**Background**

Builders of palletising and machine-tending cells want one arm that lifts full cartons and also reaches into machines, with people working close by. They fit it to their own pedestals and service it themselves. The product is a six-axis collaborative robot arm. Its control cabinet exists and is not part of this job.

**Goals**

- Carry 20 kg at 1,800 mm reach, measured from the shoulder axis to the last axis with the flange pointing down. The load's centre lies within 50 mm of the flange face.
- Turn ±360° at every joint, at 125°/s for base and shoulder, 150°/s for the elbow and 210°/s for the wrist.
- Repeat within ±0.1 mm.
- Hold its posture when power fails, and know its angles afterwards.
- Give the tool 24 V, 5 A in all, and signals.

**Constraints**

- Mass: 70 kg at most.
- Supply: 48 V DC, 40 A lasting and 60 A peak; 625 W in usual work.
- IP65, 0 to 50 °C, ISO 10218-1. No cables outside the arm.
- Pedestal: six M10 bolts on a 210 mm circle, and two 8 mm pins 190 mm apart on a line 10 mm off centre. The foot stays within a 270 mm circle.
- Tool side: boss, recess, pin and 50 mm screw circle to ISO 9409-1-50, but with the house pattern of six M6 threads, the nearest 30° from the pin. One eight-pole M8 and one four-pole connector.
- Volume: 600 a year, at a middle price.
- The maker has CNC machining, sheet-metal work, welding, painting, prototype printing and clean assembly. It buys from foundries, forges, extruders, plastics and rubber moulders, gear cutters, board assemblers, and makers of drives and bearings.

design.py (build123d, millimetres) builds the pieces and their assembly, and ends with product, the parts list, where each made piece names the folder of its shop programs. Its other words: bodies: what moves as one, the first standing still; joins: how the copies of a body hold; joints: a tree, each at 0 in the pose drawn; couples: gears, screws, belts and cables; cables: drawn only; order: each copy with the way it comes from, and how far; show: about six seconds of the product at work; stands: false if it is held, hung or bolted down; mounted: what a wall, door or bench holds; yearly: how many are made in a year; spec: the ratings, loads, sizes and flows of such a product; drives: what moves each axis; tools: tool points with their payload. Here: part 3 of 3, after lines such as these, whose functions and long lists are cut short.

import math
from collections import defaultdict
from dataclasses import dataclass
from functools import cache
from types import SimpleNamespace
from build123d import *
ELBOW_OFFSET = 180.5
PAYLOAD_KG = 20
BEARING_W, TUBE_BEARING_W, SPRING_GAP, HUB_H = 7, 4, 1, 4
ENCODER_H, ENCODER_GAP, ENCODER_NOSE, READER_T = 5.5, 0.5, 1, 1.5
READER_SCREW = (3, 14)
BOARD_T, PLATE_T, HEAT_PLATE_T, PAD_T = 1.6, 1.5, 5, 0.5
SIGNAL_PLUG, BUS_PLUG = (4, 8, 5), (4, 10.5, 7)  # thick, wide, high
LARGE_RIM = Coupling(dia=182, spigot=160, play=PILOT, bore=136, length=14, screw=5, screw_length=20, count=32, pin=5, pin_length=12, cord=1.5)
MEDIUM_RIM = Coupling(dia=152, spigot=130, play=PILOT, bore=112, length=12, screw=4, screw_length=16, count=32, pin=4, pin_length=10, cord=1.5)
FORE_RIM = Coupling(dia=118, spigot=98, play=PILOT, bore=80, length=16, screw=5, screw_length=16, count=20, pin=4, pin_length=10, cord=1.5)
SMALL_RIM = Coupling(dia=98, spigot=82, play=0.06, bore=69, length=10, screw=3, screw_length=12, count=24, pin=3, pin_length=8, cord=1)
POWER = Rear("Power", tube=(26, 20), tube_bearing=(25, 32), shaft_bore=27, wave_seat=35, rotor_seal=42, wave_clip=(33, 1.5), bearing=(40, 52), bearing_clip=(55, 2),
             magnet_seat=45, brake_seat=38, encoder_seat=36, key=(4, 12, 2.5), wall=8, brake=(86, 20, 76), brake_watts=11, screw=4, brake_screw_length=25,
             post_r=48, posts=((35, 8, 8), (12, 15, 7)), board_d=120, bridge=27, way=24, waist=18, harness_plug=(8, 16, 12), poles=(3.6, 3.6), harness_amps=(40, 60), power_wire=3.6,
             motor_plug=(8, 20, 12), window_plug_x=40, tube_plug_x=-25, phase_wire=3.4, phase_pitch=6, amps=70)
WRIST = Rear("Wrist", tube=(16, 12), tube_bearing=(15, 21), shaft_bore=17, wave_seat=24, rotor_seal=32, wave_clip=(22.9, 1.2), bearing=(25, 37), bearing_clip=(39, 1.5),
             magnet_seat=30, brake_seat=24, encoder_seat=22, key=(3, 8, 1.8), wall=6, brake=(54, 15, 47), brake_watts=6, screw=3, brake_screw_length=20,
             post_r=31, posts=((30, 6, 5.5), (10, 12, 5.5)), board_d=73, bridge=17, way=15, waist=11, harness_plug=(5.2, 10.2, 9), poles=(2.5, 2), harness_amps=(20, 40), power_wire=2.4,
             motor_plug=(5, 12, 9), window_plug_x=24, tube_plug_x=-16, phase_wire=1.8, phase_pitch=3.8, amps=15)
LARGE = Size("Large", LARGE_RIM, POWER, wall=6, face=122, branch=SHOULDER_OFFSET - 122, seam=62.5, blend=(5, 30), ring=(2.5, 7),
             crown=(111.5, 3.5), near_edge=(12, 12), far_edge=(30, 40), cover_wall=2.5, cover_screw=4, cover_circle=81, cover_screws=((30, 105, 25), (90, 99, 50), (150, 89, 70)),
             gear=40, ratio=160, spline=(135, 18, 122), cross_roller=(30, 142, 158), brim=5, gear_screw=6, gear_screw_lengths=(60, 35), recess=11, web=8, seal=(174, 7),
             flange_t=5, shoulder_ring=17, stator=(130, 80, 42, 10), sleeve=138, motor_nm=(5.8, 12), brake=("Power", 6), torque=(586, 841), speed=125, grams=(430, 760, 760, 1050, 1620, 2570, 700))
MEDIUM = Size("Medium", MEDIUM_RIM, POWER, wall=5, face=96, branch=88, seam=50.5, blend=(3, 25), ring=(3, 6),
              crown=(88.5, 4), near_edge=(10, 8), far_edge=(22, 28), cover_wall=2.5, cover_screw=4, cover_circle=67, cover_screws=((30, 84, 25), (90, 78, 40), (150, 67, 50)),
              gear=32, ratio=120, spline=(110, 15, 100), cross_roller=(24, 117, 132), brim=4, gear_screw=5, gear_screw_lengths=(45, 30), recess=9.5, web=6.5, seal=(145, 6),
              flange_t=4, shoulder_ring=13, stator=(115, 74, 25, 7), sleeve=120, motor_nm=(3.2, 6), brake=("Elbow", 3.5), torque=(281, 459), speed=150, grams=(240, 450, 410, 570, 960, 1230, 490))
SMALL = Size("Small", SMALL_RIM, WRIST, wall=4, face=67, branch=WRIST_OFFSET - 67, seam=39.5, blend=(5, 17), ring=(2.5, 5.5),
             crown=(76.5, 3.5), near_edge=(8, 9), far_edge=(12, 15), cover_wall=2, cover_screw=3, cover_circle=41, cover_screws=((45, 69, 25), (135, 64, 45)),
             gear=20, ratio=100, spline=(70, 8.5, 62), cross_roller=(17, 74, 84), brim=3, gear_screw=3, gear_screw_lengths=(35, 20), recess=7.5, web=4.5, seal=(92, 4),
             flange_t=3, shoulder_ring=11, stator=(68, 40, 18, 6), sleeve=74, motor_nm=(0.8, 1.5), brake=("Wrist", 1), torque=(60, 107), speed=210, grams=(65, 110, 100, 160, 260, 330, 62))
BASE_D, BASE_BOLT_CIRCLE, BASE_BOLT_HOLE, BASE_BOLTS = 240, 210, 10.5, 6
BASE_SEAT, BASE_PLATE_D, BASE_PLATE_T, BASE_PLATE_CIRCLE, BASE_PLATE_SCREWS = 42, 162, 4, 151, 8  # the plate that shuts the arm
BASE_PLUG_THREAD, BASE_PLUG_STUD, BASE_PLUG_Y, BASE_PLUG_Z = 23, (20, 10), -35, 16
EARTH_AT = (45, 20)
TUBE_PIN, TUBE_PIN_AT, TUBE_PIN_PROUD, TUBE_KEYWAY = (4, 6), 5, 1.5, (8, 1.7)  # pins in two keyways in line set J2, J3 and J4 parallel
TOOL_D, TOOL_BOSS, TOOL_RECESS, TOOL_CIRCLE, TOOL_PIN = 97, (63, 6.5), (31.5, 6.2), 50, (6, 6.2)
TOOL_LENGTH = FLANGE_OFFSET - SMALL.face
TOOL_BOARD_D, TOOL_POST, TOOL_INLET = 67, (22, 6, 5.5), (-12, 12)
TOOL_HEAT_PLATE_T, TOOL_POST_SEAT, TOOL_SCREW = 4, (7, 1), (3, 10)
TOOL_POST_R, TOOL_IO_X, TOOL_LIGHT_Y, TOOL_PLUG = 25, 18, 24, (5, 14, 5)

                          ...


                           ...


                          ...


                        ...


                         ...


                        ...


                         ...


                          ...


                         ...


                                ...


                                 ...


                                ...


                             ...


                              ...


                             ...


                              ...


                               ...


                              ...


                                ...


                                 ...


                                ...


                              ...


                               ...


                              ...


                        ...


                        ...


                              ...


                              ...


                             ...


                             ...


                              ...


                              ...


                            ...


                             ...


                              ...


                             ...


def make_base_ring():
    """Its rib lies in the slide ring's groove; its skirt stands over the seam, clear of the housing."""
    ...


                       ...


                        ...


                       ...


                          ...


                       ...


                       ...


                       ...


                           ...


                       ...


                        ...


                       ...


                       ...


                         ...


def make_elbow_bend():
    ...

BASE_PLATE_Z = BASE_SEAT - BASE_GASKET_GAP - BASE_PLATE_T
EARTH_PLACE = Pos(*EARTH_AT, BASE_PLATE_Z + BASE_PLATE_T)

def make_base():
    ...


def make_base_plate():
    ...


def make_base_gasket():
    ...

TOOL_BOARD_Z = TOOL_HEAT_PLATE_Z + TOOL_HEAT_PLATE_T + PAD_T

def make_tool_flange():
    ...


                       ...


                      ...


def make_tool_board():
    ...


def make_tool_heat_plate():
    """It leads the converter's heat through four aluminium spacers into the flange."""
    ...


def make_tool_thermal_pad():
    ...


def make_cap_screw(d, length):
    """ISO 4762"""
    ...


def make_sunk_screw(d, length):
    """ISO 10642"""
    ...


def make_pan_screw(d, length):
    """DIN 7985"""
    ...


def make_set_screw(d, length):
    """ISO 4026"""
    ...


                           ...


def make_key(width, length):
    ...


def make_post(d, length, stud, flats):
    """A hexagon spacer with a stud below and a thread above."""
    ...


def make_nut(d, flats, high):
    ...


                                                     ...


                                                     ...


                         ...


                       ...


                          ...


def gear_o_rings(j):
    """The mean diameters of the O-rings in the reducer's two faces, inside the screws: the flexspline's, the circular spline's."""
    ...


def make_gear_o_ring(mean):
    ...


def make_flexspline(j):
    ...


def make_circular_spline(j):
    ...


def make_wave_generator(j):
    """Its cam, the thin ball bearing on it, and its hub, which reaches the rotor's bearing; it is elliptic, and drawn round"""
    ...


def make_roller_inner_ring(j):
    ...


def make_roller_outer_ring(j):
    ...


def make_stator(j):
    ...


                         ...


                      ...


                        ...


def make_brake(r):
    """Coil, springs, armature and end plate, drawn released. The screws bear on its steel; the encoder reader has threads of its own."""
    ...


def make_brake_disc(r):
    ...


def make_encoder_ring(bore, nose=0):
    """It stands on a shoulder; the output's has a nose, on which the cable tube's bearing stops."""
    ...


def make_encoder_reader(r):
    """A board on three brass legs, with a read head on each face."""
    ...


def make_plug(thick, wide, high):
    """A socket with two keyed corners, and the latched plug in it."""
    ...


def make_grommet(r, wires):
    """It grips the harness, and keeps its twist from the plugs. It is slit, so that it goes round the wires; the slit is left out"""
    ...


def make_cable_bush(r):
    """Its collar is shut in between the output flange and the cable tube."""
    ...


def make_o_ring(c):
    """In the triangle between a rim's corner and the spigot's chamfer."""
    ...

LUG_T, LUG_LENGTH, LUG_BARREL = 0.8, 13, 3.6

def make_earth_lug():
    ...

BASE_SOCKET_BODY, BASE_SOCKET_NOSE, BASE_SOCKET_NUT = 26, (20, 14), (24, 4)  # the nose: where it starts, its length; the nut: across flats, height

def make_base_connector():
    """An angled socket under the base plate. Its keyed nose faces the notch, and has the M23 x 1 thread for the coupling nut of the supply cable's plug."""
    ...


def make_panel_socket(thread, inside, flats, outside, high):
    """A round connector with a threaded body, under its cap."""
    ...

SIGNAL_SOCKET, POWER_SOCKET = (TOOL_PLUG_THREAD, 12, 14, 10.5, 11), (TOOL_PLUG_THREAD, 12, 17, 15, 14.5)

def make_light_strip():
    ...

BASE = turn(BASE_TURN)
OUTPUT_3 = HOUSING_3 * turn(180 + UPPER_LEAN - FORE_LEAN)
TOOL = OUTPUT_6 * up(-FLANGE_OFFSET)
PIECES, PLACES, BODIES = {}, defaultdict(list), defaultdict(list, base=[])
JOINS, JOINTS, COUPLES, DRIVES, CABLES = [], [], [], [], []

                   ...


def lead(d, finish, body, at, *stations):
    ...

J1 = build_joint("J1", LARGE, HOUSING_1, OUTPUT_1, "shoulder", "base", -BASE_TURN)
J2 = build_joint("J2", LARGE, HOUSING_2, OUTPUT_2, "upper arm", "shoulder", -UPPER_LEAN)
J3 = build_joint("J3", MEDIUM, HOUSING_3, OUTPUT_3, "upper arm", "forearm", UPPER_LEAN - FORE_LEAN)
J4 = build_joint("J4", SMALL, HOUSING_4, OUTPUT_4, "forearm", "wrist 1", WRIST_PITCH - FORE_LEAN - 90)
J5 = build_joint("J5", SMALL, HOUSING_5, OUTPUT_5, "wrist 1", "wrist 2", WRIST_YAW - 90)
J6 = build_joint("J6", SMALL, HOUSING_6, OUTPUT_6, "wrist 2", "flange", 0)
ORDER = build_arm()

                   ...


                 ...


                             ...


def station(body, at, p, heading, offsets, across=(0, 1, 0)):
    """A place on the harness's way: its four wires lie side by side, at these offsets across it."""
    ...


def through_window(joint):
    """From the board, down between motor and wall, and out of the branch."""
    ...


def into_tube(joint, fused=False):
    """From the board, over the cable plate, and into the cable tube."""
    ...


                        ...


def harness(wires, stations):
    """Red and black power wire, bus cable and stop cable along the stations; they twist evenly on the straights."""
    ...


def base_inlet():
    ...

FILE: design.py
def through_elbow(sweep=70):
    return [station("forearm", OUTPUT_3, p, heading, in_run(WRIST)) for p, heading in (((0, 0, sweep - ELBOW_OFFSET), (0, 0, -1)), ((sweep, 0, -ELBOW_OFFSET), (1, 0, 0)))]


def tool_loop():
    """A loose turn over the tool board takes up J6's twist."""
    (x, y), top, run, plugs = TOOL_INLET, TOOL_BOARD_Z + BOARD_T, in_run(WRIST), at_plugs(WRIST)
    low, high = top + WRIST.harness_plug[2], TOOL_LENGTH - 2
    return [station("flange", TOOL, *s) for s in (
        ((0, 0, TOOL_LENGTH), (0, 0, -1), run, (0, -1, 0)), ((10, 0, low), (1, 0, 0), run, (0, -1, 0)), ((22, -12, low), (0, -1, 0), run, (-1, 0, 0)),
        ((5, -25, low + 1), (-1, 0, 0), run, (0, 1, 0)), ((x, -10, high - 3), (0, 1, 0), run, (1, 0, 0)), ((x, y - high + low, high), (0, 1, 0), between(run, plugs, 0.8), (1, 0, 0)),
        ((x, y, low), (0, 0, -1), plugs, (1, 0, 0)), ((x, y, top + BUS_PLUG[2]), (0, 0, -1), plugs, (1, 0, 0)))]


harness(POWER, base_inlet() + backward(into_tube(J1)))
harness(POWER, through_window(J1) + backward(into_tube(J2)))
harness(POWER, through_window(J2) + backward(through_window(J3)))
harness(WRIST, into_tube(J3, fused=True) + through_elbow() + backward(through_window(J4)))
harness(WRIST, into_tube(J4) + backward(through_window(J5)))
harness(WRIST, into_tube(J5) + backward(through_window(J6)))
harness(WRIST, into_tube(J6) + tool_loop())
lead(2.5, "green rubber", "base", BASE, ((0, BASE_PLUG_Y - 6, BASE_PLATE_Z + BASE_PLUG_STUD[1]), (0, 0, 1)), ((14, BASE_PLUG_Y - 8, BASE_SEAT + 18), (1, 0, 0)),
     ((EARTH_AT[0], EARTH_AT[1] - 35, BASE_SEAT + 4), (0, 1, -0.3)), ((EARTH_AT[0], EARTH_AT[1] - LUG_LENGTH, EARTH_PLACE.position.Z + LUG_BARREL / 2), (0, 1, 0)))


def copies(name, piece): return [place * piece for place in PLACES[name]]


if __name__ == "__main__":
    assembly = Compound(children=[
        *copies("Base", make_base()),  # Base
        *copies("Base gasket", make_base_gasket()),  # Base gasket
        *copies("Base plate", make_base_plate()),  # Base plate
        *copies("Base ring", make_base_ring()),  # Base ring
        *copies("Base slide ring", make_base_slide_ring()),  # Base slide ring
        *copies("Elbow band", make_elbow_band()),  # Elbow band
        *copies("Elbow bend", make_elbow_bend()),  # Elbow bend
        *copies("Elbow flare", make_elbow_flare()),  # Elbow flare
        *copies("Elbow plug", make_elbow_plug()),  # Elbow plug
        *copies("Forearm tube", make_forearm_tube()),  # Forearm tube
        *copies("Large cable tube", make_large_cable_tube()),  # Large cable tube
        *copies("Large cover", make_large_cover()),  # Large cover
        *copies("Large gasket", make_large_gasket()),  # Large gasket
        *copies("Large housing", make_large_housing()),  # Large housing
        *copies("Large motor carrier", make_large_motor_carrier()),  # Large motor carrier
        *copies("Large output flange", make_large_output_flange()),  # Large output flange
        *copies("Large reducer lid", make_large_reducer_lid()),  # Large reducer lid
        *copies("Large ring", make_large_ring()),  # Large ring

        *copies("Large rotor shaft", make_large_rotor_shaft()),  # Large rotor shaft
        *copies("Large slide ring", make_large_slide_ring()),  # Large slide ring
        *copies("Light ring", make_light_ring()),  # Light ring
        *copies("Medium cable tube", make_medium_cable_tube()),  # Medium cable tube
        *copies("Medium cover", make_medium_cover()),  # Medium cover
        *copies("Medium gasket", make_medium_gasket()),  # Medium gasket
        *copies("Medium housing", make_medium_housing()),  # Medium housing
        *copies("Medium motor carrier", make_medium_motor_carrier()),  # Medium motor carrier
        *copies("Medium output flange", make_medium_output_flange()),  # Medium output flange
        *copies("Medium reducer lid", make_medium_reducer_lid()),  # Medium reducer lid
        *copies("Medium ring", make_medium_ring()),  # Medium ring
        *copies("Medium rotor shaft", make_medium_rotor_shaft()),  # Medium rotor shaft
        *copies("Medium slide ring", make_medium_slide_ring()),  # Medium slide ring
        *copies("Power board", make_power_board()),  # Power board
        *copies("Power cable plate", make_power_cable_plate()),  # Power cable plate
        *copies("Power heat plate", make_power_heat_plate()),  # Power heat plate
        *copies("Power thermal pad", make_power_thermal_pad()),  # Power thermal pad
        *copies("Shoulder band", make_shoulder_band()),  # Shoulder band
        *copies("Shoulder flare", make_shoulder_flare()),  # Shoulder flare
        *copies("Small cable tube", make_small_cable_tube()),  # Small cable tube
        *copies("Small cover", make_small_cover()),  # Small cover
        *copies("Small gasket", make_small_gasket()),  # Small gasket
        *copies("Small housing", make_small_housing()),  # Small housing
        *copies("Small motor carrier", make_small_motor_carrier()),  # Small motor carrier
        *copies("Small output flange", make_small_output_flange()),  # Small output flange
        *copies("Small reducer lid", make_small_reducer_lid()),  # Small reducer lid
        *copies("Small ring", make_small_ring()),  # Small ring
        *copies("Small rotor shaft", make_small_rotor_shaft()),  # Small rotor shaft
        *copies("Small slide ring", make_small_slide_ring()),  # Small slide ring
        *copies("Tool board", make_tool_board()),  # Tool board
        *copies("Tool flange", make_tool_flange()),  # Tool flange
        *copies("Tool heat plate", make_tool_heat_plate()),  # Tool heat plate
        *copies("Tool thermal pad", make_tool_thermal_pad()),  # Tool thermal pad
        *copies("Trim ring", make_trim_ring()),  # Trim ring
        *copies("Upper band", make_upper_band()),  # Upper band
        *copies("Upper tube", make_upper_tube()),  # Upper tube
        *copies("Wrist band", make_wrist_band()),  # Wrist band
        *copies("Wrist board", make_wrist_board()),  # Wrist board
        *copies("Wrist cable plate", make_wrist_cable_plate()),  # Wrist cable plate
        *copies("Wrist heat plate", make_wrist_heat_plate()),  # Wrist heat plate
        *copies("Wrist plug", make_wrist_plug()),  # Wrist plug
        *copies("Wrist thermal pad", make_wrist_thermal_pad()),  # Wrist thermal pad
        *copies("Base connector", make_base_connector()),  # Base connector
        *copies("Bearing 6702 inner ring", make_inner_ring(*WRIST.tube_bearing, TUBE_BEARING_W)),  # Bearing 6702 inner ring
        *copies("Bearing 6702 outer ring", make_outer_ring(*WRIST.tube_bearing, TUBE_BEARING_W)),  # Bearing 6702 outer ring
        *copies("Bearing 6805 inner ring", make_inner_ring(*WRIST.bearing)),  # Bearing 6805 inner ring
        *copies("Bearing 6805 outer ring", make_outer_ring(*WRIST.bearing)),  # Bearing 6805 outer ring
        *copies("Bearing 6705 inner ring", make_inner_ring(*POWER.tube_bearing, TUBE_BEARING_W)),  # Bearing 6705 inner ring
        *copies("Bearing 6705 outer ring", make_outer_ring(*POWER.tube_bearing, TUBE_BEARING_W)),  # Bearing 6705 outer ring
        *copies("Bearing 6808 inner ring", make_inner_ring(*POWER.bearing)),  # Bearing 6808 inner ring
        *copies("Bearing 6808 outer ring", make_outer_ring(*POWER.bearing)),  # Bearing 6808 outer ring
        *copies("Bus plug", make_plug(*BUS_PLUG)),  # Bus plug
        *copies("Connector nut", make_nut(BASE_PLUG_STUD[0], *BASE_SOCKET_NUT)),  # Connector nut
        *copies("Earth lug", make_earth_lug()),  # Earth lug
        *copies("Earth nut", make_nut(4, 7, 3.2)),  # Earth nut
        *copies("Elbow brake", make_brake(POWER)),  # Elbow brake
        *copies("Elbow brake disc", make_brake_disc(POWER)),  # Elbow brake disc
        *copies("Elbow grommet", make_grommet(POWER, WRIST)),  # Elbow grommet
        *copies("Large circular spline", make_circular_spline(LARGE)),  # Large circular spline
        *copies("Large flexspline", make_flexspline(LARGE)),  # Large flexspline
        *copies("Large lip seal", make_lip_seal(LARGE)),  # Large lip seal
        *copies("Large magnet ring", make_magnet_ring(LARGE)),  # Large magnet ring
        *copies("Large output bearing inner ring", make_roller_inner_ring(LARGE)),  # Large output bearing inner ring
        *copies("Large output bearing outer ring", make_roller_outer_ring(LARGE)),  # Large output bearing outer ring
        *copies("Large stator", make_stator(LARGE)),  # Large stator
        *copies("Large wave generator", make_wave_generator(LARGE)),  # Large wave generator
        *copies("Light strip", make_light_strip()),  # Light strip
        *copies("Medium circular spline", make_circular_spline(MEDIUM)),  # Medium circular spline
        *copies("Medium flexspline", make_flexspline(MEDIUM)),  # Medium flexspline
        *copies("Medium lip seal", make_lip_seal(MEDIUM)),  # Medium lip seal
        *copies("Medium magnet ring", make_magnet_ring(MEDIUM)),  # Medium magnet ring
        *copies("Medium output bearing inner ring", make_roller_inner_ring(MEDIUM)),  # Medium output bearing inner ring
        *copies("Medium output bearing outer ring", make_roller_outer_ring(MEDIUM)),  # Medium output bearing outer ring
        *copies("Medium stator", make_stator(MEDIUM)),  # Medium stator
        *copies("Medium wave generator", make_wave_generator(MEDIUM)),  # Medium wave generator
        *copies("O-ring 127 x 1.5", make_o_ring(MEDIUM_RIM)),  # O-ring 127 x 1.5
        *copies("O-ring 157 x 1.5", make_o_ring(LARGE_RIM)),  # O-ring 157 x 1.5
        *copies("O-ring 80 x 1", make_o_ring(SMALL_RIM)),  # O-ring 80 x 1
        *copies("O-ring 95 x 1.5", make_o_ring(FORE_RIM)),  # O-ring 95 x 1.5
        *copies("O-ring 146 x 1", make_gear_o_ring(gear_o_rings(LARGE)[0])),  # O-ring 146 x 1
        *copies("O-ring 105 x 1", make_gear_o_ring(gear_o_rings(LARGE)[1])),  # O-ring 105 x 1
        *copies("O-ring 120 x 1", make_gear_o_ring(gear_o_rings(MEDIUM)[0])),  # O-ring 120 x 1
        *copies("O-ring 84 x 1", make_gear_o_ring(gear_o_rings(MEDIUM)[1])),  # O-ring 84 x 1
        *copies("O-ring 78 x 1", make_gear_o_ring(gear_o_rings(SMALL)[0])),  # O-ring 78 x 1
        *copies("O-ring 54 x 1", make_gear_o_ring(gear_o_rings(SMALL)[1])),  # O-ring 54 x 1
        *copies("Power brake", make_brake(POWER)),  # Power brake
        *copies("Power brake disc", make_brake_disc(POWER)),  # Power brake disc
        *copies("Power cable bush", make_cable_bush(POWER)),  # Power cable bush
        *copies("Power connector", make_panel_socket(*POWER_SOCKET)),  # Power connector
        *copies("Power encoder reader", make_encoder_reader(POWER)),  # Power encoder reader
        *copies("Power bearing circlip", make_bearing_clip(POWER)),  # Power bearing circlip
        *copies("Power rotor seal", make_rotor_seal(POWER)),  # Power rotor seal
        *copies("Power shaft circlip", make_wave_clip(POWER)),  # Power shaft circlip
        *copies("Power grommet", make_grommet(POWER, POWER)),  # Power grommet
        *copies("Power harness plug", make_plug(*POWER.harness_plug)),  # Power harness plug
        *copies("Power key", make_key(*POWER.key[:2])),  # Power key
        *copies("Power motor encoder ring", make_encoder_ring(POWER.encoder_seat)),  # Power motor encoder ring
        *copies("Power motor plug", make_plug(*POWER.motor_plug)),  # Power motor plug
        *copies("Power output encoder ring", make_encoder_ring(POWER.tube_bearing[0], ENCODER_NOSE)),  # Power output encoder ring
        *copies("Power wave spring", make_wave_spring(POWER)),  # Power wave spring
        *copies("Signal connector", make_panel_socket(*SIGNAL_SOCKET)),  # Signal connector
        *copies("Signal plug", make_plug(*SIGNAL_PLUG)),  # Signal plug
        *copies("Small circular spline", make_circular_spline(SMALL)),  # Small circular spline
        *copies("Small flexspline", make_flexspline(SMALL)),  # Small flexspline
        *copies("Small lip seal", make_lip_seal(SMALL)),  # Small lip seal
        *copies("Small magnet ring", make_magnet_ring(SMALL)),  # Small magnet ring
        *copies("Small output bearing inner ring", make_roller_inner_ring(SMALL)),  # Small output bearing inner ring
        *copies("Small output bearing outer ring", make_roller_outer_ring(SMALL)),  # Small output bearing outer ring
        *copies("Small stator", make_stator(SMALL)),  # Small stator
        *copies("Small wave generator", make_wave_generator(SMALL)),  # Small wave generator
        *copies("Tool plug", make_plug(*TOOL_PLUG)),  # Tool plug
        *copies("Wrist brake", make_brake(WRIST)),  # Wrist brake
        *copies("Wrist brake disc", make_brake_disc(WRIST)),  # Wrist brake disc
        *copies("Wrist cable bush", make_cable_bush(WRIST)),  # Wrist cable bush
        *copies("Wrist encoder reader", make_encoder_reader(WRIST)),  # Wrist encoder reader
        *copies("Wrist bearing circlip", make_bearing_clip(WRIST)),  # Wrist bearing circlip
        *copies("Wrist rotor seal", make_rotor_seal(WRIST)),  # Wrist rotor seal
        *copies("Wrist shaft circlip", make_wave_clip(WRIST)),  # Wrist shaft circlip
        *copies("Wrist grommet", make_grommet(WRIST, WRIST)),  # Wrist grommet
        *copies("Wrist harness plug", make_plug(*WRIST.harness_plug)),  # Wrist harness plug
        *copies("Wrist key", make_key(*WRIST.key[:2])),  # Wrist key
        *copies("Wrist motor encoder ring", make_encoder_ring(WRIST.encoder_seat)),  # Wrist motor encoder ring
        *copies("Wrist motor plug", make_plug(*WRIST.motor_plug)),  # Wrist motor plug
        *copies("Wrist output encoder ring", make_encoder_ring(WRIST.tube_bearing[0], ENCODER_NOSE)),  # Wrist output encoder ring
        *copies("Wrist wave spring", make_wave_spring(WRIST)),  # Wrist wave spring
        *copies("Base plate screw M4x12", make_cap_screw(4, 12)),  # Base plate screw M4x12
        *copies("Brake screw M3x20", make_cap_screw(3, 20)),  # Brake screw M3x20
        *copies("Brake screw M4x25", make_cap_screw(4, 25)),  # Brake screw M4x25
        *copies("Cover screw M3x25", make_pan_screw(3, 25)),  # Cover screw M3x25
        *copies("Cover screw M3x45", make_pan_screw(3, 45)),  # Cover screw M3x45
        *copies("Cover screw M4x25", make_pan_screw(4, 25)),  # Cover screw M4x25
        *copies("Cover screw M4x40", make_pan_screw(4, 40)),  # Cover screw M4x40
        *copies("Cover screw M4x50", make_pan_screw(4, 50)),  # Cover screw M4x50
        *copies("Cover screw M4x70", make_pan_screw(4, 70)),  # Cover screw M4x70
        *copies("Dowel 3x12", make_dowel(3, 12)),  # Dowel 3x12
        *copies("Dowel 3x14", make_dowel(3, 14)),  # Dowel 3x14
        *copies("Dowel 3x16", make_dowel(3, 16)),  # Dowel 3x16
        *copies("Dowel 3x6", make_dowel(3, 6)),  # Dowel 3x6
        *copies("Dowel 3x8", make_dowel(3, 8)),  # Dowel 3x8
        *copies("Dowel 4x10", make_dowel(4, 10)),  # Dowel 4x10
        *copies("Dowel 4x6", make_dowel(*TUBE_PIN)),  # Dowel 4x6
        *copies("Dowel 5x12", make_dowel(5, 12)),  # Dowel 5x12
        *copies("Earth screw M4x12", make_cap_screw(4, 12)),  # Earth screw M4x12
        *copies("Joining screw M3", make_sunk_screw(3, 12)),  # Joining screw M3
        *copies("Joining screw M4", make_sunk_screw(4, 16)),  # Joining screw M4
        *copies("Joining screw M5", make_sunk_screw(5, 20)),  # Joining screw M5
        *copies("Joining screw M5 short", make_sunk_screw(5, 16)),  # Joining screw M5 short
        *copies("Output screw M3x20", make_cap_screw(3, 20)),  # Output screw M3x20
        *copies("Output screw M5x30", make_cap_screw(5, 30)),  # Output screw M5x30
        *copies("Output screw M6x35", make_cap_screw(6, 35)),  # Output screw M6x35
        *copies("Plate screw M3x10", make_cap_screw(*TOOL_SCREW)),  # Plate screw M3x10
        *copies("Plate screw M3x6", make_cap_screw(3, 6)),  # Plate screw M3x6
        *copies("Plate screw M4x8", make_cap_screw(4, 8)),  # Plate screw M4x8
        *copies("Reader screw M3x14", make_cap_screw(*READER_SCREW)),  # Reader screw M3x14
        *copies("Reducer screw M3x35", make_cap_screw(3, 35)),  # Reducer screw M3x35
        *copies("Reducer screw M5x45", make_cap_screw(5, 45)),  # Reducer screw M5x45
        *copies("Reducer screw M6x60", make_cap_screw(6, 60)),  # Reducer screw M6x60
        *copies("Set screw", make_set_screw(3, 6)),  # Set screw
        *copies("Spacer M3x10", make_post(3, *WRIST.posts[1])),  # Spacer M3x10
        *copies("Spacer M3x22", make_post(3, *TOOL_POST)),  # Spacer M3x22
        *copies("Spacer M3x30", make_post(3, *WRIST.posts[0])),  # Spacer M3x30
        *copies("Spacer M4x12", make_post(4, *POWER.posts[1])),  # Spacer M4x12
        *copies("Spacer M4x35", make_post(4, *POWER.posts[0])),  # Spacer M4x35
    ])

product = {
    "name": "Six-axis collaborative robot arm, 20 kg, 1800 mm",
    "yearly": 600,
    "pieces": PIECES,
    "bodies": dict(BODIES),
    "joins": JOINS,
    "joints": JOINTS,
    "couples": COUPLES,
    "drives": DRIVES,
    "tools": [{"on": "Tool flange-1", "at": point(TOOL, 0, 0, 0), "payload_kg": PAYLOAD_KG}],
    # Supply rails. The first four come from the cabinet through the base connector, each behind a fuse and a diode of its own, and return by the black wire.
    #   Motor bus, 48 V, red wire: 13 A usual; the controller plans its moves within 40 A lasting and 60 A peak, and a shunt in the cabinet takes the braking energy.
    #     The heavy pair feeds J1 to J3. The light pair (20 A lasting, 40 A peak) feeds the wrists and the tool through a 20 A fuse on J3's board.
    #   Logic line, 48 V, 0.2 A, orange cable: always on. Each board makes 3.3 V from it for controller and encoders, so that the angles are followed through a stop.
    #   Gate line, 48 V, 0.3 A, orange cable: each drive board makes 12 V from it for its gate drivers. Without it no bridge can switch.
    #   Brake line, 48 V, 1.1 A, orange cable: it alone feeds the six brake coils. No board joins it to the motor bus, so a turning motor cannot keep a brake open.
    #   Tool rail, 24 V, 5 A: made from the motor bus on the tool board, behind a fuse, for both connectors (grey leads) and the light strip (white lead).
    #     The eight-pin connector gives 1 A on its one supply pin, behind a resettable 2 A fuse.
    # The eight-pin connector has two inputs, two short-circuit-proof outputs and RS-485, at 24 V
    # Each motor hangs on its board's three-phase bridge by three phase wires and the motor plug: 70 A peak (7.3 Nm) on the power board, 15 A (1.6 Nm) on the wrist board.
    #   Over 56 V on the motor bus, a Zener diode on each board blocks the bridge. A thermistor lies beside each bridge.
    # Each brake hangs by the red lead between the brake line and its board's low-side switch, whose state the controller reads back.
    # Both encoders of a joint, and its motor's thermistor (brown lead), reach the controller through the reader and the white lead. The reader keeps the count of turns without power,
    #   while the brake holds the joint. The grey cable carries the CAN bus from board to board.
    # The stop button and its two-channel relay are in the cabinet. Two contacts in series open each of motor bus, gate line and brake line: the drives lose their torque
    #   and the brakes close, whatever the firmware does. To free a person, a held key feeds the brake line alone, and the pendant picks the joint. The green wire earths the base.
    "cables": CABLES,
    "order": ORDER,
    "show": [
        {"move": {"J1": 20, "J2": 62, "J3": 20, "J4": 82}, "seconds": 1.5},
        {"move": {"J1": 20, "J2": 40, "J3": -10, "J4": 30}, "seconds": 1},
        {"move": {"J1": -110, "J2": 45, "J3": -15, "J4": 30, "J5": 35, "J6": 180}, "seconds": 1.5},
        {"move": {"J1": -150, "J2": 80, "J3": 10, "J4": 90, "J5": 0, "J6": 360}, "seconds": 1.5},
        {"move": {"J1": 0, "J2": 0, "J3": 0, "J4": 0, "J5": 0, "J6": 0}, "seconds": 2},
    ],
    "stands": False,
    "mounted": ["Base-1"],
    "spec": {"grams": 60000, "volts": 48, "watts": 625, "ip": 65, "mates": [["Base-1", f"PCD {BASE_BOLT_CIRCLE}"], ["Tool flange-1", f"PCD {TOOL_CIRCLE}"]]},
}
